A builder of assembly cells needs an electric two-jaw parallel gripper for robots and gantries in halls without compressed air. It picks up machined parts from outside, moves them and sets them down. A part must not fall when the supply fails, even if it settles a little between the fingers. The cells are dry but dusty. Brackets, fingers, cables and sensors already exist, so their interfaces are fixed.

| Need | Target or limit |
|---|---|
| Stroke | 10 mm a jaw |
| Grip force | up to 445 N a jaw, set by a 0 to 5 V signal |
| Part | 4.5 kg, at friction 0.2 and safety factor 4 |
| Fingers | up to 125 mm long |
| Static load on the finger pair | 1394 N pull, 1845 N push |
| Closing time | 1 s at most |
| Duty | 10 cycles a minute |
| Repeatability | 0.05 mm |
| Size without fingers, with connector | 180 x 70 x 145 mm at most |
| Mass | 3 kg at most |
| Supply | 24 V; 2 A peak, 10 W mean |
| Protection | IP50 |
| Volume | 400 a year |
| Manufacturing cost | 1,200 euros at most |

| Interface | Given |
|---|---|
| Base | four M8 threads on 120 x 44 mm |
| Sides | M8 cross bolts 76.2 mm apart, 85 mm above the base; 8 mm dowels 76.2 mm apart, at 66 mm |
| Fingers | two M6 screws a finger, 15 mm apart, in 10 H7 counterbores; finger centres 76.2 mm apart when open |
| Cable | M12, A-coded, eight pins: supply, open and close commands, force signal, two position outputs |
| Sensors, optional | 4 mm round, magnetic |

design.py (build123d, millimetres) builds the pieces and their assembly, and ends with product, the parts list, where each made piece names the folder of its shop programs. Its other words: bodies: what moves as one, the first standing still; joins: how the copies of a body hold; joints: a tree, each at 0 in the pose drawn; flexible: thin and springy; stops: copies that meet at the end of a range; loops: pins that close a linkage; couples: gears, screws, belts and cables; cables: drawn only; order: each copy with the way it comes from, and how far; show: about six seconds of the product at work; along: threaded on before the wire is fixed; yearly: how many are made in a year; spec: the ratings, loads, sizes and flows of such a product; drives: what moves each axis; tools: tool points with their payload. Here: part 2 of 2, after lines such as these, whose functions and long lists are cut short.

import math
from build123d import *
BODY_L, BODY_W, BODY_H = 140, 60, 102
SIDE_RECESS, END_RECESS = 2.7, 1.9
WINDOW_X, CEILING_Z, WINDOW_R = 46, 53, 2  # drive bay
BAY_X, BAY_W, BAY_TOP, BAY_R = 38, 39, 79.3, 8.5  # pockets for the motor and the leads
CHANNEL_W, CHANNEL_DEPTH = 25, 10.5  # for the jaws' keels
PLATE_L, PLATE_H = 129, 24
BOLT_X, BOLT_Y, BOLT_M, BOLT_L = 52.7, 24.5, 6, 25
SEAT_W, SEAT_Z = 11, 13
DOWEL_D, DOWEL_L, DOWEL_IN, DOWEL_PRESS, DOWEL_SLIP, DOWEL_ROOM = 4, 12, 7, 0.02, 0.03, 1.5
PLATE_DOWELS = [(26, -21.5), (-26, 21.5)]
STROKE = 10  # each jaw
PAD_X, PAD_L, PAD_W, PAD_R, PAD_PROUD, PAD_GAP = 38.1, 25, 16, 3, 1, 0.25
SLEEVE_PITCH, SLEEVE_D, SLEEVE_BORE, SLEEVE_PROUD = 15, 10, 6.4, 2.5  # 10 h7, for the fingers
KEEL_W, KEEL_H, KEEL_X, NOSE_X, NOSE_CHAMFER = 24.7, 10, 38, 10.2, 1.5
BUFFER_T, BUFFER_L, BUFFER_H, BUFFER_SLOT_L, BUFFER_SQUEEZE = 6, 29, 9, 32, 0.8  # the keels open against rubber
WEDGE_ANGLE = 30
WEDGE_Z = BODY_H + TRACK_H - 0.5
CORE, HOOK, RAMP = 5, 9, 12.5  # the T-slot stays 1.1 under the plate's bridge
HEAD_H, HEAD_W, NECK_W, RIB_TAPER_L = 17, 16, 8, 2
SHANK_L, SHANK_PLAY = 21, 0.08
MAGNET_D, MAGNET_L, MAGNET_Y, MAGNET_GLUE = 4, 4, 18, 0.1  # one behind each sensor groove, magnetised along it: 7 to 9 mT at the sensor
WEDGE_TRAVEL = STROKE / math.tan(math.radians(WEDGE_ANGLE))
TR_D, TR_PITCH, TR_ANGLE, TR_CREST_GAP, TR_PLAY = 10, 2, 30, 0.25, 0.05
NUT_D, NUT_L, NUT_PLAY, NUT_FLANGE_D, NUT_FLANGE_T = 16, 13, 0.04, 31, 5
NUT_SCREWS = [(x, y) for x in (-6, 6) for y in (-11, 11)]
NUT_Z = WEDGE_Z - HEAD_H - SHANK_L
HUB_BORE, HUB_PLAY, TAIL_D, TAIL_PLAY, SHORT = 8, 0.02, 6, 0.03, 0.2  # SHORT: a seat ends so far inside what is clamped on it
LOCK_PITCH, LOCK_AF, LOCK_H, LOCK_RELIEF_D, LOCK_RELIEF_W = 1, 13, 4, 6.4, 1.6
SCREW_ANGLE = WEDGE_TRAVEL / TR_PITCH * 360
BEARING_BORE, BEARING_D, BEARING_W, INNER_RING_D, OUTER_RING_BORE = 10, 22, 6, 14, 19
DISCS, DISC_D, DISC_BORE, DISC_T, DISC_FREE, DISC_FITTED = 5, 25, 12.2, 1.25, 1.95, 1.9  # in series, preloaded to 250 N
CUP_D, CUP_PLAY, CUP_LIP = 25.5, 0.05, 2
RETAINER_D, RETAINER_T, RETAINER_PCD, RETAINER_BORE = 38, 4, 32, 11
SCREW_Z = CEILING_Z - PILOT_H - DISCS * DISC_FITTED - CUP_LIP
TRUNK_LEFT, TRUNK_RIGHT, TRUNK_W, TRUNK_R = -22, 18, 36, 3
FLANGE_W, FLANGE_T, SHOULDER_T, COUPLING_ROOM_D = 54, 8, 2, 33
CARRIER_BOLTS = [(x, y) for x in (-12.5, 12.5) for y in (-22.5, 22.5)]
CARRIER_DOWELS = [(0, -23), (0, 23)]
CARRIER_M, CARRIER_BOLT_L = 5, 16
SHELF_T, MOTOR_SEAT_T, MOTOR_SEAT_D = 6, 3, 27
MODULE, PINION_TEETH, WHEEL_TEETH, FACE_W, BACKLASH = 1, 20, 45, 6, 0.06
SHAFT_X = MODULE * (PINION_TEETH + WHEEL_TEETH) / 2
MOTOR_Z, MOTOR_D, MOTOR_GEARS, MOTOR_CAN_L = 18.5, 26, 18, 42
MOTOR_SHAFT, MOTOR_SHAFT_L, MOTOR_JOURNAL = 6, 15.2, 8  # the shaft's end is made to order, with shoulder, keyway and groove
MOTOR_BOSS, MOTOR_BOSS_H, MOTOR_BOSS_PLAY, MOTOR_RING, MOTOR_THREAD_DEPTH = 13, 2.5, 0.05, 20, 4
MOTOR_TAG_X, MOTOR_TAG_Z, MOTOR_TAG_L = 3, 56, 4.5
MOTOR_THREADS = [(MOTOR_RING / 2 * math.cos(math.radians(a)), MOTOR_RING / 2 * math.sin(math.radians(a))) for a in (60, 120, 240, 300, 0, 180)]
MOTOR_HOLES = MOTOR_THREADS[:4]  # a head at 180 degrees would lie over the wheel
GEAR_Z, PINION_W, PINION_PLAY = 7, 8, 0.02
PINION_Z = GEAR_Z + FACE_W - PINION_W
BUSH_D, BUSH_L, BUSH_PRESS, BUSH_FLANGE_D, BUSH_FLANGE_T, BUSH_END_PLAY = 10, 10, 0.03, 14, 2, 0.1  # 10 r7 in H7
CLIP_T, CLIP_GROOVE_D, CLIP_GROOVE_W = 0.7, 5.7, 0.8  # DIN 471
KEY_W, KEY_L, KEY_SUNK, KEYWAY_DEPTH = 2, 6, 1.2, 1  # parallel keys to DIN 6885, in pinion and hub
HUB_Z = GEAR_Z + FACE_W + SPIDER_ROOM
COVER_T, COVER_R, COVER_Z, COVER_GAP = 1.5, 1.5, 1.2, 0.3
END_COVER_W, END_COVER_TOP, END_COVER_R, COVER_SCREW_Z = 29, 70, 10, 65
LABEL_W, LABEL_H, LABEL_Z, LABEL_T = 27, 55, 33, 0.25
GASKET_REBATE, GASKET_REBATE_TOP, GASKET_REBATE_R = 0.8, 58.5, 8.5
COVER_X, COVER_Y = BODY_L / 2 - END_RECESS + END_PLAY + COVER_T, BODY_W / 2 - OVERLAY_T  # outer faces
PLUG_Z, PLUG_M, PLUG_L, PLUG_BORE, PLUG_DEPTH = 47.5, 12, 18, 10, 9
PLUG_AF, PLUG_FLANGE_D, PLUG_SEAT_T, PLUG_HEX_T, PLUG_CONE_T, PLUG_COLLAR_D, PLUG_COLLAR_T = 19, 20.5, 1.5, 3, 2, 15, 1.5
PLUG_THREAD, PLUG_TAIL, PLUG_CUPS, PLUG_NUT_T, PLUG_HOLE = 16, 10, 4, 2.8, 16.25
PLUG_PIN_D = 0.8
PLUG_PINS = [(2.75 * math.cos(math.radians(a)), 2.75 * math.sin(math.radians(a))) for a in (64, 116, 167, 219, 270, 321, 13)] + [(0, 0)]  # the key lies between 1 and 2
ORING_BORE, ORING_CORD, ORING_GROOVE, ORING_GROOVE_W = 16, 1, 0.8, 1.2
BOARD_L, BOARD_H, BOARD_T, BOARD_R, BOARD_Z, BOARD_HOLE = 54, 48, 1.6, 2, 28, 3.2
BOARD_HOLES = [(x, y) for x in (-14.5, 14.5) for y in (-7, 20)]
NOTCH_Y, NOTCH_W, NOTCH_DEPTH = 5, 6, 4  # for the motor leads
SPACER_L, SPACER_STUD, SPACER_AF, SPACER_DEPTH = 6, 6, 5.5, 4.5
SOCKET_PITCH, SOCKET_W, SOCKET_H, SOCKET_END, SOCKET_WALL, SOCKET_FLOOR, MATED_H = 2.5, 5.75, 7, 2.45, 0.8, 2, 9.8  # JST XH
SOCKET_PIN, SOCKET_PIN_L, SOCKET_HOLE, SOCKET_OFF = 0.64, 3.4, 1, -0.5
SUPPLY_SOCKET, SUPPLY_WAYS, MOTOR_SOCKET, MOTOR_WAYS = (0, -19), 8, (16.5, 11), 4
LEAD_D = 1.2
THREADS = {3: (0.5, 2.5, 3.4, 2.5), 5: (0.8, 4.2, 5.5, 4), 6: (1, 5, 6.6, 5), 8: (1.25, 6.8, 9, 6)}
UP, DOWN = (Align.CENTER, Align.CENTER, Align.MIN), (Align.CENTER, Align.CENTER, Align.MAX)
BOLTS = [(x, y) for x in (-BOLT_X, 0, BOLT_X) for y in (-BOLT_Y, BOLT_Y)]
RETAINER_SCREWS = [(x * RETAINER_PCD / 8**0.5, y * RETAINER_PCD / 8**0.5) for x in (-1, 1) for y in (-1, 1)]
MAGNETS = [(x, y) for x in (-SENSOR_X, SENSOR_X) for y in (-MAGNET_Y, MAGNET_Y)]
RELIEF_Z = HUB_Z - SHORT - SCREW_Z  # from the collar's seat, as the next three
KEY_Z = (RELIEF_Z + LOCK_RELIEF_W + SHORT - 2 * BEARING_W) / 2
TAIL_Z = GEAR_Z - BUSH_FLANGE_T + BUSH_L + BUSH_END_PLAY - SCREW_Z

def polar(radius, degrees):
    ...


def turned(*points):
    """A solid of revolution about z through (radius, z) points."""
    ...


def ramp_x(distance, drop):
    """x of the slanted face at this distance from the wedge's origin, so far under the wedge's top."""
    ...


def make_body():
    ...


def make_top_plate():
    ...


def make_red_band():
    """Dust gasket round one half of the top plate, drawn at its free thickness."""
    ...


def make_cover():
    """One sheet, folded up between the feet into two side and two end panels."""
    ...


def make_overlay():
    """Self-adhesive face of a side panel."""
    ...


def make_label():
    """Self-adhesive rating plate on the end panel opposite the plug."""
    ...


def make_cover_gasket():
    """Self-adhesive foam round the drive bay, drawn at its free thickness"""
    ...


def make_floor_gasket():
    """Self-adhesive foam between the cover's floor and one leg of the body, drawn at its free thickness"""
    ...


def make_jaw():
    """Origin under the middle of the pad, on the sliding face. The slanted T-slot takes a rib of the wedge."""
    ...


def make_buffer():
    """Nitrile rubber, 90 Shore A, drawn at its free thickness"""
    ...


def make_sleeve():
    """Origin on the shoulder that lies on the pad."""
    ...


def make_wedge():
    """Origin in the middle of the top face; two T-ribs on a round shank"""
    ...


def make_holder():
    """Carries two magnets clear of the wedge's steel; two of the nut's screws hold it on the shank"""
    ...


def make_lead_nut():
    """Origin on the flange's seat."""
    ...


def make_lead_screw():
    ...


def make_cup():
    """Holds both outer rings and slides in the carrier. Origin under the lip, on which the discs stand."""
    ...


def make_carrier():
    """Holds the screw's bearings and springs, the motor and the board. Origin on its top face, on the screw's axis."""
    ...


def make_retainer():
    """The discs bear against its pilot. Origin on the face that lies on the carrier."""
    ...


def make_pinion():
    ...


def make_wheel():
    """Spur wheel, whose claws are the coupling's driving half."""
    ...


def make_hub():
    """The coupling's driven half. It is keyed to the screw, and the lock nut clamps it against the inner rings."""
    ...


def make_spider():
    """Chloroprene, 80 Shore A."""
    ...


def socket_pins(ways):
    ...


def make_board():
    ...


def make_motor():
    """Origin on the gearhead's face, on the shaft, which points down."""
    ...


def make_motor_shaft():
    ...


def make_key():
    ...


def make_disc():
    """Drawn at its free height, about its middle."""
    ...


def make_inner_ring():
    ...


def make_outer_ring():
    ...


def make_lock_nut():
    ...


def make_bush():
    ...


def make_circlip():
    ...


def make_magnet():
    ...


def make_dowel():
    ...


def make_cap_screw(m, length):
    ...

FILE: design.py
def make_button_screw(length):
    with BuildPart() as screw:
        with BuildSketch(Plane.XZ):
            with BuildLine():
                Polyline((1.3, 1.65), (0, 1.65), (0, -length), (1.15, -length), (1.5, 0.35 - length), (1.5, 0), (2.85, 0), (2.85, 0.3))
                RadiusArc((2.85, 0.3), (1.3, 1.65), -2.9)
            make_face()
        revolve(axis=Axis.Z)
        with BuildSketch(Plane.XY.offset(1.65)):
            RegularPolygon(1, 6, major_radius=False)
        extrude(amount=-1.1, mode=Mode.SUBTRACT)
    return screw.part


def make_spacer():
    pitch = THREADS[3][0]
    with BuildPart() as spacer:
        Cylinder(0.59 * SPACER_AF, SPACER_L, align=UP)
        chamfer(spacer.edges().filter_by(GeomType.CIRCLE), 0.08 * SPACER_AF)
        with BuildSketch():
            RegularPolygon(SPACER_AF / 2, 6, major_radius=False, rotation=30)
        extrude(amount=SPACER_L, mode=Mode.INTERSECT)
        with Locations((0, 0, SPACER_L)):
            Cylinder(3 / 2, SPACER_DEPTH, align=DOWN, mode=Mode.SUBTRACT)
        Cylinder(3 / 2 - 0.65 * pitch, 1.5 * pitch, align=DOWN)  # undercut
        with Locations((0, 0, -1.5 * pitch)):
            Cylinder(3 / 2, SPACER_STUD - 1.5 * pitch, align=DOWN)
        chamfer(spacer.edges().group_by(Axis.Z)[0], 0.6 * pitch)
    return spacer.part


def make_plug_shell():
    """Origin on the flange's seat; the cable's socket comes from +z."""
    hexagon = PLUG_SEAT_T + PLUG_HEX_T
    cone, collar = hexagon + PLUG_CONE_T, hexagon + PLUG_CONE_T + PLUG_COLLAR_T
    groove = ORING_BORE / 2 + ORING_GROOVE_W
    with BuildPart() as shell:
        add(turned((PLUG_BORE / 2, -PLUG_TAIL), (PLUG_THREAD / 2 - 0.6, -PLUG_TAIL), (PLUG_THREAD / 2, 0.6 - PLUG_TAIL), (PLUG_THREAD / 2, ORING_GROOVE),
                   (groove, ORING_GROOVE), (groove, 0), (PLUG_AF / 2 - 0.05, 0), (PLUG_AF / 2 - 0.05, PLUG_SEAT_T), (PLUG_FLANGE_D / 2, PLUG_SEAT_T),
                   (PLUG_FLANGE_D / 2, hexagon), (PLUG_COLLAR_D / 2 + 0.5, cone), (PLUG_COLLAR_D / 2, cone), (PLUG_COLLAR_D / 2, collar - 0.5),
                   (PLUG_COLLAR_D / 2 - 0.5, collar), (PLUG_M / 2, collar), (PLUG_M / 2, PLUG_L - 0.6), (PLUG_M / 2 - 0.6, PLUG_L), (PLUG_BORE / 2, PLUG_L)))
        with BuildSketch():
            RegularPolygon(PLUG_AF / 2, 6, major_radius=False, rotation=30)
        extrude(amount=PLUG_L, both=True, mode=Mode.INTERSECT)
    return shell.part


def make_plug_insert():
    with BuildPart() as insert:
        with Locations((0, 0, -PLUG_TAIL)):
            Cylinder(PLUG_BORE / 2, PLUG_TAIL + PLUG_L - 0.2, align=UP)
        with BuildSketch(Plane.XY.offset(PLUG_L)):
            Circle(PLUG_BORE / 2 - 0.65)
            with Locations((0, PLUG_BORE / 2 - 0.65)):  # key of the A coding
                Circle(0.6, mode=Mode.SUBTRACT)
        extrude(amount=-PLUG_DEPTH, mode=Mode.SUBTRACT)
        with Locations(*PLUG_PINS):
            Hole(PLUG_PIN_D / 2)
    return insert.part


def make_plug_pins():
    with BuildPart() as pins:
        with BuildSketch(Plane.XY.offset(-PLUG_TAIL - PLUG_CUPS)):
            with Locations(*PLUG_PINS):
                Circle(PLUG_PIN_D / 2)
        extrude(amount=PLUG_CUPS + PLUG_TAIL + PLUG_L - 1.5)
    return pins.part


def make_plug_nut():
    with BuildPart() as nut:
        with BuildSketch():
            RegularPolygon(PLUG_AF / 2, 6, major_radius=False)
        extrude(amount=PLUG_NUT_T)
        with Locations((0, 0, PLUG_NUT_T / 2)):
            Cone(0.48 * PLUG_AF + 1.73 * PLUG_NUT_T, 0.48 * PLUG_AF, PLUG_NUT_T, mode=Mode.INTERSECT)
            Cylinder(PLUG_THREAD / 2, PLUG_NUT_T, mode=Mode.SUBTRACT)
    return nut.part


def make_o_ring():
    with BuildPart() as o_ring:
        Torus((ORING_BORE + ORING_CORD) / 2, ORING_CORD / 2)
    return o_ring.part


def make_socket(ways):
    """Shrouded, keyed board header; origin on the board's top, in the middle of the pins."""
    length = (ways - 1) * SOCKET_PITCH + 2 * SOCKET_END
    with BuildPart() as socket:
        with Locations((0, SOCKET_OFF)):
            Box(length, SOCKET_W, SOCKET_H, align=UP)
        with BuildSketch(Plane.XY.offset(SOCKET_FLOOR)), Locations((0, SOCKET_OFF)):
            Rectangle(length - 2 * SOCKET_WALL, SOCKET_W - 2 * SOCKET_WALL)
            Rectangle(1.5, SOCKET_W, align=(Align.CENTER, Align.MIN))
        extrude(amount=SOCKET_H, mode=Mode.SUBTRACT)
        with Locations((0, 0, -SOCKET_PIN_L)), Locations(*socket_pins(ways)):
            Box(SOCKET_PIN, SOCKET_PIN, SOCKET_PIN_L + SOCKET_H - 1, align=UP)
    return socket.part


def make_lead_plug(ways):
    """Crimp housing, drawn mated, with the socket's origin."""
    length = (ways - 1) * SOCKET_PITCH + 2 * SOCKET_END
    with BuildPart() as plug:
        with BuildSketch(Plane.XY.offset(SOCKET_FLOOR)), Locations((0, SOCKET_OFF)):
            Rectangle(length - 2 * SOCKET_WALL, SOCKET_W - 2 * SOCKET_WALL + 0.06)  # held by friction
            Rectangle(1.4, SOCKET_W / 2, align=(Align.CENTER, Align.MIN))
        extrude(amount=MATED_H - SOCKET_FLOOR)
        with Locations((0, SOCKET_OFF, MATED_H)):
            Box(length, SOCKET_W - 2 * SOCKET_WALL, 1, align=DOWN)
        with Locations(*socket_pins(ways)):
            Box(SOCKET_PIN, SOCKET_PIN, SOCKET_H, align=UP, mode=Mode.SUBTRACT)
    return plug.part


# ---------------------------------------------------------------- assembly

FLIP = Rot(180, 0, 0)
HALF_TURN = Rot(0, 0, 180)
PINION_TURN = 180 / PINION_TEETH
ON_PINION = Location((SHAFT_X, 0, 0), (0, 0, PINION_TURN))
BOARD_X = TRUNK_LEFT - SPACER_L
ON_BOARD = Location(Plane((BOARD_X, 0, BOARD_Z), (0, -1, 0), (-1, 0, 0)))
ON_PLUG = Location(Plane((-COVER_X, 0, PLUG_Z), (0, -1, 0), (-1, 0, 0)))

if __name__ == "__main__":
    jaw, sleeve, band, overlay, gasket, magnet = make_jaw(), make_sleeve(), make_red_band(), make_overlay(), make_cover_gasket(), make_magnet()
    dowel, inner_ring, outer_ring, spacer, floor_gasket = make_dowel(), make_inner_ring(), make_outer_ring(), make_spacer(), make_floor_gasket()
    plate_screw, carrier_screw, nut_screw = make_cap_screw(BOLT_M, BOLT_L), make_cap_screw(CARRIER_M, CARRIER_BOLT_L), make_cap_screw(3, MAGNET_L + SHANK_L + NUT_FLANGE_T)
    board_screw, cover_screw, retainer_screw, motor_screw = make_button_screw(5), make_button_screw(6), make_button_screw(10), make_button_screw(6)
    buffer, holder, disc, key, circlip = make_buffer(), make_holder(), make_disc(), make_key(), make_circlip()
    both = (Location(), HALF_TURN)
    front, upright = Rot(90, 0, 0), Location(Plane.YZ)
    assembly = Compound(children=[
        Location((0, 0, 0)) * make_body(),  # Body-1
        Location((0, 0, BODY_H)) * make_top_plate(),  # Top plate-1
        *[turn * Location((0, 0, BODY_H)) * band for turn in both],  # Red band
        *[Location((x, y, BODY_H + SEAT_Z)) * plate_screw for x, y in BOLTS],  # Plate screw
        *[Location((x, y, BODY_H - DOWEL_IN)) * dowel for x, y in PLATE_DOWELS],  # Dowel
        *[Location((x, y, CEILING_Z + DOWEL_IN)) * FLIP * dowel for x, y in CARRIER_DOWELS],  # Dowel
        *[turn * Location((KEEL_X - BUFFER_SQUEEZE, 0, BODY_H - CHANNEL_DEPTH + BUFFER_H / 2)) * upright * buffer for turn in both],  # Buffer
        *[turn * Location((PAD_X, 0, BODY_H)) * jaw for turn in both],  # Jaw
        *[turn * Location((PAD_X + way * SLEEVE_PITCH / 2, 0, BODY_H + PLATE_H + PAD_PROUD)) * sleeve for turn in both for way in (-1, 1)],  # Sleeve
        Location((0, 0, WEDGE_Z)) * make_wedge(),  # Wedge-1
        *[turn * Location((0, 0, WEDGE_Z - HEAD_H)) * holder for turn in both],  # Magnet holder
        *[Location((x, y, WEDGE_Z - HEAD_H)) * magnet for x, y in MAGNETS],  # Magnet
        Location((0, 0, NUT_Z)) * make_lead_nut(),  # Lead nut-1
        *[Location((x, y, WEDGE_Z - HEAD_H + MAGNET_L)) * nut_screw for x, y in NUT_SCREWS],  # Nut screw
        Location((0, 0, SCREW_Z)) * make_lead_screw(),  # Lead screw-1
        *[Location((0, 0, SCREW_Z - k * BEARING_W)) * inner_ring for k in (1, 2)],  # Inner ring
        *[Location((0, 0, SCREW_Z - k * BEARING_W)) * outer_ring for k in (1, 2)],  # Outer ring
        Location((0, 0, SCREW_Z)) * make_cup(),  # Bearing cup-1
        *[Location((0, 0, SCREW_Z + CUP_LIP + (k + 0.5) * DISC_FITTED), (180 * k, 0, 0)) * disc for k in range(DISCS)],  # Disc spring
        Location((0, 0, HUB_Z - LOCK_H)) * make_lock_nut(),  # Lock nut-1
        Location((0, 0, CEILING_Z)) * make_carrier(),  # Drive carrier-1
        *[Location((x, y, CEILING_Z - FLANGE_T)) * FLIP * carrier_screw for x, y in CARRIER_BOLTS],  # Carrier screw
        Location((0, 0, CEILING_Z)) * make_retainer(),  # Bearing retainer-1
        *[Location((x, y, CEILING_Z + RETAINER_T)) * retainer_screw for x, y in RETAINER_SCREWS],  # Retainer screw
        Location((0, 0, HUB_Z)) * make_hub(),  # Coupling hub-1
        Location((HUB_BORE / 2 - KEY_SUNK, 0, SCREW_Z + KEY_Z)) * key,  # Key-1
        Location((0, 0, GEAR_Z + FACE_W)) * make_spider(),  # Coupling spider-1
        Location((0, 0, GEAR_Z)) * make_wheel(),  # Wheel-1
        Location((0, 0, GEAR_Z)) * FLIP * make_bush(),  # Bush-1
        Location((0, 0, GEAR_Z - BUSH_FLANGE_T - CLIP_T)) * circlip,  # Circlip-1
        Location((SHAFT_X, 0, MOTOR_Z)) * make_motor(),  # Gear motor-1
        ON_PINION * Location((0, 0, MOTOR_Z)) * make_motor_shaft(),  # Motor shaft-1
        *[Location((SHAFT_X + x, y, MOTOR_Z - MOTOR_SEAT_T)) * FLIP * motor_screw for x, y in MOTOR_HOLES],  # Motor screw
        ON_PINION * Location((0, 0, PINION_Z)) * make_pinion(),  # Pinion-1
        ON_PINION * Location((MOTOR_SHAFT / 2 - KEY_SUNK, 0, PINION_Z + PINION_W / 2)) * key,  # Key-2
        ON_PINION * Location((0, 0, PINION_Z - CLIP_T)) * circlip,  # Circlip-2
        *[ON_BOARD * Location((x, y, -SPACER_L)) * spacer for x, y in BOARD_HOLES],  # Spacer
        ON_BOARD * make_board(),  # Controller board-1
        *[ON_BOARD * Location((x, y, BOARD_T)) * board_screw for x, y in BOARD_HOLES],  # Board screw
        ON_BOARD * Location((*SUPPLY_SOCKET, BOARD_T)) * make_socket(SUPPLY_WAYS),  # Supply socket-1
        ON_BOARD * Location((*SUPPLY_SOCKET, BOARD_T)) * make_lead_plug(SUPPLY_WAYS),  # Supply lead plug-1
        ON_BOARD * Location((*MOTOR_SOCKET, BOARD_T)) * make_socket(MOTOR_WAYS),  # Motor socket-1
        ON_BOARD * Location((*MOTOR_SOCKET, BOARD_T)) * make_lead_plug(MOTOR_WAYS),  # Motor lead plug-1
        Location((0, 0, 0)) * make_cover(),  # Cover-1
        *[turn * Location((0, -COVER_Y, 0)) * front * overlay for turn in both],  # Red overlay
        Location((COVER_X, 0, LABEL_Z)) * upright * make_label(),  # Rating plate-1
        *[turn * Location((0, SIDE_RECESS + GASKET_REBATE - BODY_W / 2, 0)) * front * gasket for turn in both],  # Cover gasket
        *[turn * Location((0, 0, COVER_Z + COVER_T)) * floor_gasket for turn in both],  # Floor gasket
        *[turn * Location((COVER_X, 0, COVER_SCREW_Z), (0, 90, 0)) * cover_screw for turn in both],  # Cover screw
        ON_PLUG * make_plug_shell(),  # Plug shell-1
        ON_PLUG * make_plug_insert(),  # Plug insert-1
        ON_PLUG * make_plug_pins(),  # Plug pins-1
        ON_PLUG * Location((0, 0, ORING_GROOVE / 2)) * make_o_ring(),  # Plug O-ring-1
        ON_PLUG * Location((0, 0, -COVER_T), (180, 0, 30)) * make_plug_nut(),  # Plug nut-1
    ])


def copies(name, count):
    return [f"{name}-{k + 1}" for k in range(count)]


def thread(male, m, start, end, pitch=None):
    return {"male": male, "d": m, "pitch": pitch or THREADS[m][0], "from": list(start), "to": list(end)}


def put(names, way, travel, **more):
    return {"put": [names] if isinstance(names, str) else names, "from": list(way), "travel": travel, **more}


def supply_lead(pin, colour):
    """From a solder cup of the M12 plug, up the left bay in a service loop, and down to the same way of the board's socket."""
    (u, v), (way, _) = PLUG_PINS[pin - 1], socket_pins(SUPPLY_WAYS)[pin - 1]
    cup, mouth = PLUG_TAIL + PLUG_CUPS - COVER_X, BOARD_X - BOARD_T - MATED_H
    y, z = -SUPPLY_SOCKET[0] - way, BOARD_Z + SUPPLY_SOCKET[1]
    points = [([cup, -u, PLUG_Z + v], RIGHT), ([-48.5 - v, -u, PLUG_Z + 8], ABOVE), ([-50, y / 2, BAY_TOP - 11], ABOVE), ([-42, y / 2, BAY_TOP - 3], RIGHT),
              ([-34, y / 2, BAY_TOP - 11], BELOW), ([-42.5, y / 2, PLUG_Z], BELOW), ([mouth - 7, y, z + 7], BELOW), ([mouth, y, z], RIGHT)]
    return {"d": LEAD_D, "finish": f"{colour} plastic", "through": [["frame", at, list(heading)] for at, heading in points]}


def motor_lead(k, colour):
    """Through the board's notch, along the carrier and up the motor's bay; two leads share each tag."""
    way, mouth = socket_pins(MOTOR_WAYS)[k][0], BOARD_X - BOARD_T - MATED_H
    y, z = -MOTOR_SOCKET[0] - way, BOARD_Z + MOTOR_SOCKET[1]
    lane, level = -24.2 - 1.5 * (k % 2), BOARD_Z + NOTCH_Y + 0.8 - 1.6 * (k // 2)
    tag = [SHAFT_X + (2 * (k // 2) - 1) * MOTOR_TAG_X, -MOTOR_D / 2 - 1.8 - 1.5 * (k % 2), MOTOR_Z + MOTOR_TAG_Z]
    aside = (lane - y) / 8
    points = [([mouth, y, z], LEFT), ([mouth - 4.5, y + aside, z - 4.5], (0, aside / 3, -1)), ([mouth, y + 4 * aside, level - 3], (1, aside / 1.5, 0)), ([BOARD_X - 3, lane, level], RIGHT),
              ([10, lane, level], RIGHT), ([*tag[:2], CEILING_Z - 4], ABOVE), (tag, ABOVE)]
    return {"d": LEAD_D, "finish": f"{colour} plastic", "through": [["frame", at, list(heading)] for at, heading in points]}


ABOVE, BELOW, LEFT, RIGHT, FRONT, BACK = (0, 0, 1), (0, 0, -1), (-1, 0, 0), (1, 0, 0), (0, -1, 0), (0, 1, 0)
RAMP_X, RAMP_Z = math.sin(math.radians(WEDGE_ANGLE)), math.cos(math.radians(WEDGE_ANGLE))
RIB_X, RIB_Z = ramp_x((HOOK + RAMP) / 2, HEAD_H / 2), WEDGE_Z - HEAD_H / 2
SLEEVE_XS = (-SLEEVE_PITCH / 2, SLEEVE_PITCH / 2)
GEAR_MOTOR = "planetary gear motor 26 mm, coreless, 24 V, 6.6:1, 1450 rpm, 0.15 N m continuous, 0.5 N m at 3.7 A, keyed shaft 6 x 15, 6 x M3 on 20"
BEARING = "angular contact ball bearing 7900-2RS, 10 x 22 x 6"
PANEL_PLUG = "circular connector M12 A, male, 8 pins, panel, front mount, 30 V, 2 A"
GREY, STEEL, BLACK = "#8b8d8c anodised aluminium", "ground steel", "blackened steel"

product = {
    "name": "Electric two-jaw parallel gripper, 20 mm stroke",
    "yearly": 400,
    "pieces": {
        "Body": {"folder": "body", "material": "aluminium 6061-T6", "finish": GREY},
        "Top plate": {"folder": "top_plate", "material": "aluminium 7075-T6", "finish": GREY},
        "Red band": {"folder": "red_band", "material": "silicone", "finish": "#d8474b rubber"},
        "Jaw": {"folder": "jaw", "material": "case-hardening steel 16MnCr5", "finish": STEEL},
        "Sleeve": {"folder": "sleeve", "material": "tool steel O1", "finish": STEEL},
        "Buffer": {"folder": "buffer", "material": "rubber NBR", "finish": "black rubber"},
        "Magnet holder": {"folder": "magnet_holder", "material": "aluminium 5052-H32", "finish": "aluminium"},
        "Wedge": {"folder": "wedge", "material": "case-hardening steel 16MnCr5", "finish": STEEL},
        "Lead nut": {"folder": "lead_nut", "material": "phosphor bronze", "finish": "bronze"},
        "Lead screw": {"folder": "lead_screw", "material": "alloy steel 42CrMo4", "finish": "steel",
                       "threads": [thread(True, HUB_BORE, (0, 0, TAIL_Z), (0, 0, RELIEF_Z), LOCK_PITCH)]},
        "Drive carrier": {"folder": "drive_carrier", "material": "aluminium 6061-T6", "finish": GREY},
        "Bearing cup": {"folder": "bearing_cup", "material": "alloy steel 42CrMo4", "finish": STEEL},
        "Bearing retainer": {"folder": "bearing_retainer", "material": "steel C45", "finish": BLACK},
        "Pinion": {"folder": "pinion", "material": "case-hardening steel 16MnCr5", "finish": "steel"},
        "Wheel": {"folder": "wheel", "material": "case-hardening steel 16MnCr5", "finish": "steel"},
        "Coupling hub": {"folder": "coupling_hub", "material": "aluminium 7075-T6", "finish": "aluminium"},
        "Coupling spider": {"folder": "coupling_spider", "material": "rubber CR", "finish": "black rubber"},
        "Cover": {"folder": "cover", "material": "aluminium 5052-H32", "finish": "#a59f8c anodised aluminium"},
        "Red overlay": {"folder": "red_overlay", "material": "PC", "finish": "#b8393d plastic"},
        "Rating plate": {"folder": "rating_plate", "material": "PET", "finish": "#b4b0a4 plastic"},
        "Cover gasket": {"folder": "cover_gasket", "material": "foam", "finish": "black foam"},
        "Floor gasket": {"folder": "floor_gasket", "material": "foam", "finish": "black foam"},
        "Controller board": {"folder": "controller_board", "material": "FR4", "finish": "green"},
        "Gear motor": {"bought": GEAR_MOTOR, "material": "steel", "finish": "zinc steel", "grams": 170,
                       "threads": [thread(False, 3, (x, y, 0), (x, y, MOTOR_THREAD_DEPTH)) for x, y in MOTOR_THREADS]},
        "Motor shaft": {"bought": GEAR_MOTOR, "material": "steel", "finish": "steel", "grams": 5},
        "Inner ring": {"bought": BEARING, "material": "bearing steel 100Cr6", "finish": "steel", "grams": 3},
        "Outer ring": {"bought": BEARING, "material": "bearing steel 100Cr6", "finish": "steel", "grams": 6},
        "Disc spring": {"bought": "disc spring DIN 2093, 25 x 12.2 x 1.25, free height 1.95, 2200 N", "material": "spring steel", "finish": BLACK, "grams": 3.7},
        "Key": {"bought": "parallel key DIN6885 A 2 x 2 x 6, steel C45", "material": "steel C45", "finish": "steel", "grams": 0.17},
        "Lock nut": {"bought": "ISO4035 M8x1"},
        "Bush": {"bought": "flanged sintered bush 6 x 10 x 10, flange 14 x 2", "material": "sintered bronze SINT-A50, oil-soaked", "finish": "bronze", "grams": 4.3},
        "Circlip": {"bought": "shaft circlip DIN 471 6 x 0.7, groove 5.7 x 0.8", "material": "spring steel", "finish": BLACK, "grams": 0.15, "flexible": True},
        "Magnet": {"bought": "MAGNET 4x4"},
        "Dowel": {"bought": "hardened dowel pin 4 m6 x 12, steel, ISO 8734", "material": "hardened steel, 60 HRC", "finish": STEEL, "grams": 1.2},
        "Plate screw": {"bought": "ISO4762 M6x25", "finish": BLACK},
        "Carrier screw": {"bought": "ISO4762 M5x16", "finish": BLACK},
        "Nut screw": {"bought": "ISO4762 M3x30", "finish": BLACK},
        "Retainer screw": {"bought": "ISO7380 M3x10", "finish": BLACK},
        "Motor screw": {"bought": "ISO7380 M3x6", "finish": BLACK},
        "Board screw": {"bought": "ISO7380 M3x5", "finish": BLACK},
        "Cover screw": {"bought": "ISO7380 M3x6", "finish": BLACK},
        "Spacer": {"bought": "male-female hexagon standoff M3 x 6 + 6, 5.5 across flats, brass", "material": "brass", "finish": "brass", "grams": 1.4,
                   "threads": [thread(True, 3, (0, 0, -0.75), (0, 0, -SPACER_STUD)), thread(False, 3, (0, 0, SPACER_L), (0, 0, SPACER_L - SPACER_DEPTH))]},
        "Supply socket": {"bought": "board header JST B8B-XH-A, 8 ways, 3 A", "material": "PA6", "finish": "white plastic", "grams": 0.8},
        "Supply lead plug": {"bought": "crimp plug JST XHP-8 with contacts, 8 ways, 3 A", "material": "PA6", "finish": "white plastic", "grams": 0.8},
        "Motor socket": {"bought": "board header JST B4B-XH-A, 4 ways, 3 A each", "material": "PA6", "finish": "white plastic", "grams": 0.5},
        "Motor lead plug": {"bought": "crimp plug JST XHP-4 with contacts, 4 ways, 3 A each", "material": "PA6", "finish": "white plastic", "grams": 0.5},
        "Plug shell": {"bought": PANEL_PLUG, "material": "brass, nickel plated", "finish": "chrome", "grams": 20,
                       "threads": [thread(True, PLUG_THREAD, (0, 0, -PLUG_TAIL), (0, 0, 0), 1.5)]},
        "Plug insert": {"bought": PANEL_PLUG, "material": "pa66", "finish": "black plastic", "grams": 2},
        "Plug pins": {"bought": PANEL_PLUG, "material": "brass, gold plated", "finish": "gold", "grams": 1},
        "Plug O-ring": {"bought": "ORING 16x1", "material": "rubber NBR"},
        "Plug nut": {"bought": "hex lock nut M16x1.5, 19 across flats, 2.8 high", "material": "brass, nickel plated", "finish": "nickel", "grams": 3.1,
                     "threads": [thread(False, PLUG_THREAD, (0, 0, 0), (0, 0, PLUG_NUT_T), 1.5)]},
    },
    "bodies": {
        "frame": ["Body-1"],
        "motor shaft": ["Motor shaft-1", "Pinion-1", "Key-2", "Circlip-2"],
        "screw": ["Lead screw-1", *copies("Inner ring", 2), "Lock nut-1", "Coupling hub-1", "Key-1", "Coupling spider-1", "Wheel-1", "Bush-1", "Circlip-1"],
        "wedge": ["Wedge-1", "Lead nut-1", *copies("Nut screw", 4), *copies("Magnet holder", 2), *copies("Magnet", 4)],
        "right jaw": ["Jaw-1", "Sleeve-1", "Sleeve-2"],
        "left jaw": ["Jaw-2", "Sleeve-3", "Sleeve-4"],
    },
    # All screws and the lock nut go in with medium thread locker. Ramps, guides, cup, discs and teeth get PTFE grease;
    # the lead screw gets plain lithium grease, whose friction of 0.1 keeps it locked at rest.
    "joins": [
        *[[dowel_copy, "Body-1", "press"] for dowel_copy in copies("Dowel", 4)],
        *[[f"Sleeve-{k + 1}", f"Jaw-{k // 2 + 1}", "press"] for k in range(4)],
        *[[f"Magnet-{k + 1}", f"Magnet holder-{2 - k % 2}", "glue"] for k in range(4)],
        *[[film, "Cover-1", "glue"] for film in (*copies("Red overlay", 2), "Rating plate-1")],
        *[[foam, "Body-1", "glue"] for foam in copies("Cover gasket", 2)],
        *[[foam, "Cover-1", "glue"] for foam in copies("Floor gasket", 2)],
        *[[rubber, "Body-1", "press"] for rubber in copies("Buffer", 2)],  # its ears' corners wedge in the slot's round ends
        ["Bush-1", "Wheel-1", "press"],
        ["Plug insert-1", "Plug shell-1", "press"], ["Plug pins-1", "Plug insert-1", "press"],  # one bought unit, put together by its maker
        ["Supply socket-1", "Controller board-1", "solder"], ["Motor socket-1", "Controller board-1", "solder"],
        ["Supply lead plug-1", "Supply socket-1", "press"], ["Motor lead plug-1", "Motor socket-1", "press"],  # friction locks that unplug by hand
    ],
    "joints": [
        {"name": "right jaw", "type": "slide", "on": "frame", "moves": "right jaw", "at": [PAD_X, 0, BODY_H], "axis": LEFT, "range": [0, STROKE]},
        {"name": "left jaw", "type": "slide", "on": "frame", "moves": "left jaw", "at": [-PAD_X, 0, BODY_H], "axis": RIGHT, "range": [0, STROKE]},
        {"name": "wedge", "type": "slide", "on": "frame", "moves": "wedge", "at": [0, 0, NUT_Z], "axis": BELOW, "range": [0, WEDGE_TRAVEL]},
        {"name": "screw", "type": "hinge", "on": "frame", "moves": "screw", "at": [0, 0, SCREW_Z], "axis": ABOVE, "range": [0, SCREW_ANGLE]},
        {"name": "motor", "type": "hinge", "on": "frame", "moves": "motor shaft", "at": [SHAFT_X, 0, MOTOR_Z], "axis": ABOVE},
    ],
    "stops": [
        {"joint": "right jaw", "at": 0, "between": ["Jaw-1", "Buffer-1"]},
        {"joint": "left jaw", "at": 0, "between": ["Jaw-2", "Buffer-2"]},
        {"joint": "wedge", "at": WEDGE_TRAVEL, "between": ["Wedge-1", "Body-1"]},
    ],
    "couples": [
        {"follows": "motor", "drive": "screw", "ratio": -WHEEL_TEETH / PINION_TEETH, "between": ["Pinion-1", "Wheel-1"]},
        {"follows": "wedge", "drive": "screw", "ratio": TR_PITCH / 360, "between": ["Lead nut-1", "Lead screw-1"]},
    ],
    "loops": [
        {"between": ["wedge", "right jaw"], "type": "slot", "at": [RIB_X, 0, RIB_Z], "axis": BACK, "along": [-RAMP_X, 0, RAMP_Z]},
        {"between": ["wedge", "left jaw"], "type": "slot", "at": [-RIB_X, 0, RIB_Z], "axis": BACK, "along": [RAMP_X, 0, RAMP_Z]},
    ],
    # At the screw: 0.5 N m through 45:20 at the driver's limit of 3.7 A. With friction of 0.1 that is 1380 N of thrust, and 790 N a jaw on fingers
    # of 50 mm or 640 N on 125 mm; with 0.17 it is still 450 N on 50 mm. The limit is set to the rated 445 N on a load cell.
    # 645 rpm close the jaws in 0.8 s. The discs take the rotor's 0.6 J in 0.08 s, within 1.17 N m if nothing brakes it; the controller brakes it
    # as the current rises, and runs slower for a light grip. The motor then rests: the screw locks, but without a brake surely only while the gripper stands still, and the discs follow a part that settles
    # (a tenth of the force for 0.05 mm a jaw), with or without supply. Opening ends on the buffers at 0.8 A, within 0.7 N m.
    "drives": [{"joint": "screw", "by": ["Gear motor-1", "Motor shaft-1"], "rated": 0.33, "peak": 1.09, "speed": 3870, "brake": False}],
    "tools": [{"on": "Jaw-1", "at": [PAD_X, 0, BODY_H + PLATE_H + PAD_PROUD], "payload_kg": 4.5}],  # what 890 N hold with friction of 0.2 and a factor of 4
    # Rails: 24 V, 2 A peak and 0.4 A mean, from pin 2 of the M12 plug (return on pin 7) through the fuse F1, for the H-bridge U3 and the relay K1;
    # 24 V, 0.3 A, from pin 8 through the resettable fuse F2, for the output switch U5; 5 V, 30 mA, from the regulator U1, for the controller U2
    # and the buffer U4. Each 24 V rail has a diode against reversed poles and a surge clamp.
    # Motor: U3, chokes, K1, socket J2, two red and two black leads. U3 chops: 3.7 A in the stalled motor draw 1.7 A from the supply.
    # R12 and R13 keep U3 off while U2 is in reset.
    # Without supply K1 shorts the motor and the screw holds the grip, but surely only at rest. There is no encoder: the controller reads the stall and the supply's current
    # from the shunt. Commands (pins 3 and 5), force setting (1) and outputs (4 and 6) run in the eight leads to J1, which are bonded to a ribbon
    # 115 long. The machine's emergency stop cuts pin 2. The controller's firmware is loaded through TP1 and is not part of this design
    "cables": [
        *[supply_lead(pin, colour) for pin, colour in enumerate(("white", "brown", "green", "yellow", "grey", "pink", "blue", "red"), 1)],
        *[motor_lead(k, colour) for k, colour in enumerate(("red", "red", "black", "black"))],
    ],
    "order": [
        {"put": ["Body-1"]},
        put(["Dowel-1", "Dowel-2"], ABOVE, 15),
        put(["Dowel-3", "Dowel-4"], BELOW, 65),
        put("Cover gasket-1", FRONT, 10),
        put("Cover gasket-2", BACK, 10),
        {"group": "spindle", "steps": [
            {"put": ["Lead screw-1"]},
            put(["Inner ring-1", "Outer ring-1"], BELOW, 45),
            put(["Inner ring-2", "Outer ring-2"], BELOW, 40),
            put("Bearing cup-1", ABOVE, 70),
            put("Key-1", RIGHT, 12)]},
        {"group": "bushed wheel", "steps": [{"put": ["Wheel-1"]}, put("Bush-1", BELOW, 15)]},
        {"group": "controller", "steps": [{"put": ["Controller board-1"]}, put(["Supply socket-1", "Motor socket-1"], LEFT, 10)]},
        {"group": "drive", "steps": [
            {"put": ["Drive carrier-1"]},
            put("@spindle", ABOVE, 55),
            *[put(disc_copy, ABOVE, 55) for disc_copy in copies("Disc spring", DISCS)],
            put("Bearing retainer-1", ABOVE, 50),
            put(copies("Retainer screw", 4), ABOVE, 45),
            put("Coupling hub-1", BELOW, 30),
            put("Lock nut-1", BELOW, 20),
            put(["Gear motor-1", "Motor shaft-1"], ABOVE, 95),
            put(copies("Motor screw", 4), BELOW, 25),
            put("Key-2", (*polar(1, PINION_TURN), 0), 20),
            put("Pinion-1", BELOW, 20),
            put("Circlip-2", BELOW, 8),
            put(copies("Spacer", 4), LEFT, 12),
            put("@controller", LEFT, 12),
            put(copies("Board screw", 4), LEFT, 18)]},
        put("@drive", BELOW, 100),
        put(copies("Carrier screw", 4), BELOW, 65),
        put("Coupling spider-1", BELOW, 25),
        put("@bushed wheel", BELOW, 25),
        put("Circlip-1", BELOW, 8),
        {"put": ["Motor lead plug-1"], "path": [[-6, 0, 0], [0, -25, 0]]},
        {"group": "back holder", "steps": [{"put": ["Magnet holder-1"]}, put(["Magnet-2", "Magnet-4"], ABOVE, 8)]},
        {"group": "front holder", "steps": [{"put": ["Magnet holder-2"]}, put(["Magnet-1", "Magnet-3"], ABOVE, 8)]},
        {"group": "wedge with nut", "steps": [
            {"put": ["Wedge-1"]},
            put("Lead nut-1", BELOW, 20),
            put("@back holder", BACK, 15),
            put("@front holder", FRONT, 15),
            put(copies("Nut screw", 4), ABOVE, 48)]},
        put("@wedge with nut", ABOVE, 28, lead=TR_PITCH, at=[0, 0, NUT_Z]),
        put(copies("Buffer", 2), ABOVE, 15),
        {"group": "right jaw with sleeves", "steps": [{"put": ["Jaw-1"]}, put(["Sleeve-1", "Sleeve-2"], ABOVE, 8)]},

        {"group": "left jaw with sleeves", "steps": [{"put": ["Jaw-2"]}, put(["Sleeve-3", "Sleeve-4"], ABOVE, 8)]},
        put("@right jaw with sleeves", (-RAMP_X, 0, RAMP_Z), 36),
        put("@left jaw with sleeves", (RAMP_X, 0, RAMP_Z), 46),
        put(copies("Red band", 2), ABOVE, 30),
        put("Top plate-1", ABOVE, 30),
        put(copies("Plate screw", 6), ABOVE, 42),
        {"group": "panel plug", "steps": [{"put": ["Plug shell-1", "Plug insert-1", "Plug pins-1"]}, put("Plug O-ring-1", RIGHT, 18)]},
        {"group": "cover with plug", "steps": [
            {"put": ["Cover-1"]},
            put(copies("Floor gasket", 2), ABOVE, 80),
            put("Red overlay-1", FRONT, 10),
            put("Red overlay-2", BACK, 10),
            put("Rating plate-1", RIGHT, 10),
            put("@panel plug", LEFT, 20),
            put("Plug nut-1", RIGHT, 20)]},
        {"put": ["Supply lead plug-1"], "path": [[-9, 0, 0], [0, 0, -20]]},
        # The panels stand a degree open and pass over the foam; they are pressed flat for the last 3 mm, in which the tabs enter their slots
        put("@cover with plug", BELOW, 85),
        put("Cover screw-1", RIGHT, 10),
        put("Cover screw-2", LEFT, 10),
    ],
    "show": [
        {"move": {"screw": SCREW_ANGLE}, "seconds": 1.2},
        {"move": {"screw": SCREW_ANGLE}, "seconds": 0.6},
        {"move": {"screw": 0}, "seconds": 1.2},
        {"move": {"screw": SCREW_ANGLE / 2}, "seconds": 0.8},
        {"move": {"screw": SCREW_ANGLE}, "seconds": 0.8},
        {"move": {"screw": 0}, "seconds": 1.2},
    ],
    "spec": {
        "size": [BODY_L / 2 + COVER_X + PLUG_L, BODY_W, BODY_H + PLATE_H + PAD_PROUD + SLEEVE_PROUD],
        "grams": 2620,
        "volts": 24, "watts": 10, "ip": 50,
        "mates": [["Body-1", "M8"], ["Jaw-1", "M6"], ["Jaw-2", "M6"]],
        "work": [{"drive": "screw", "by": "motor", "out": "right jaw", "travel": STROKE, "newtons": 890, "rated": 1090}],
        "loads": [{"on": name, "newtons": newtons / 2, "way": way} for name in copies("Jaw", 2) for newtons, way in ((1394, ABOVE), (1845, BELOW))],
    },
}
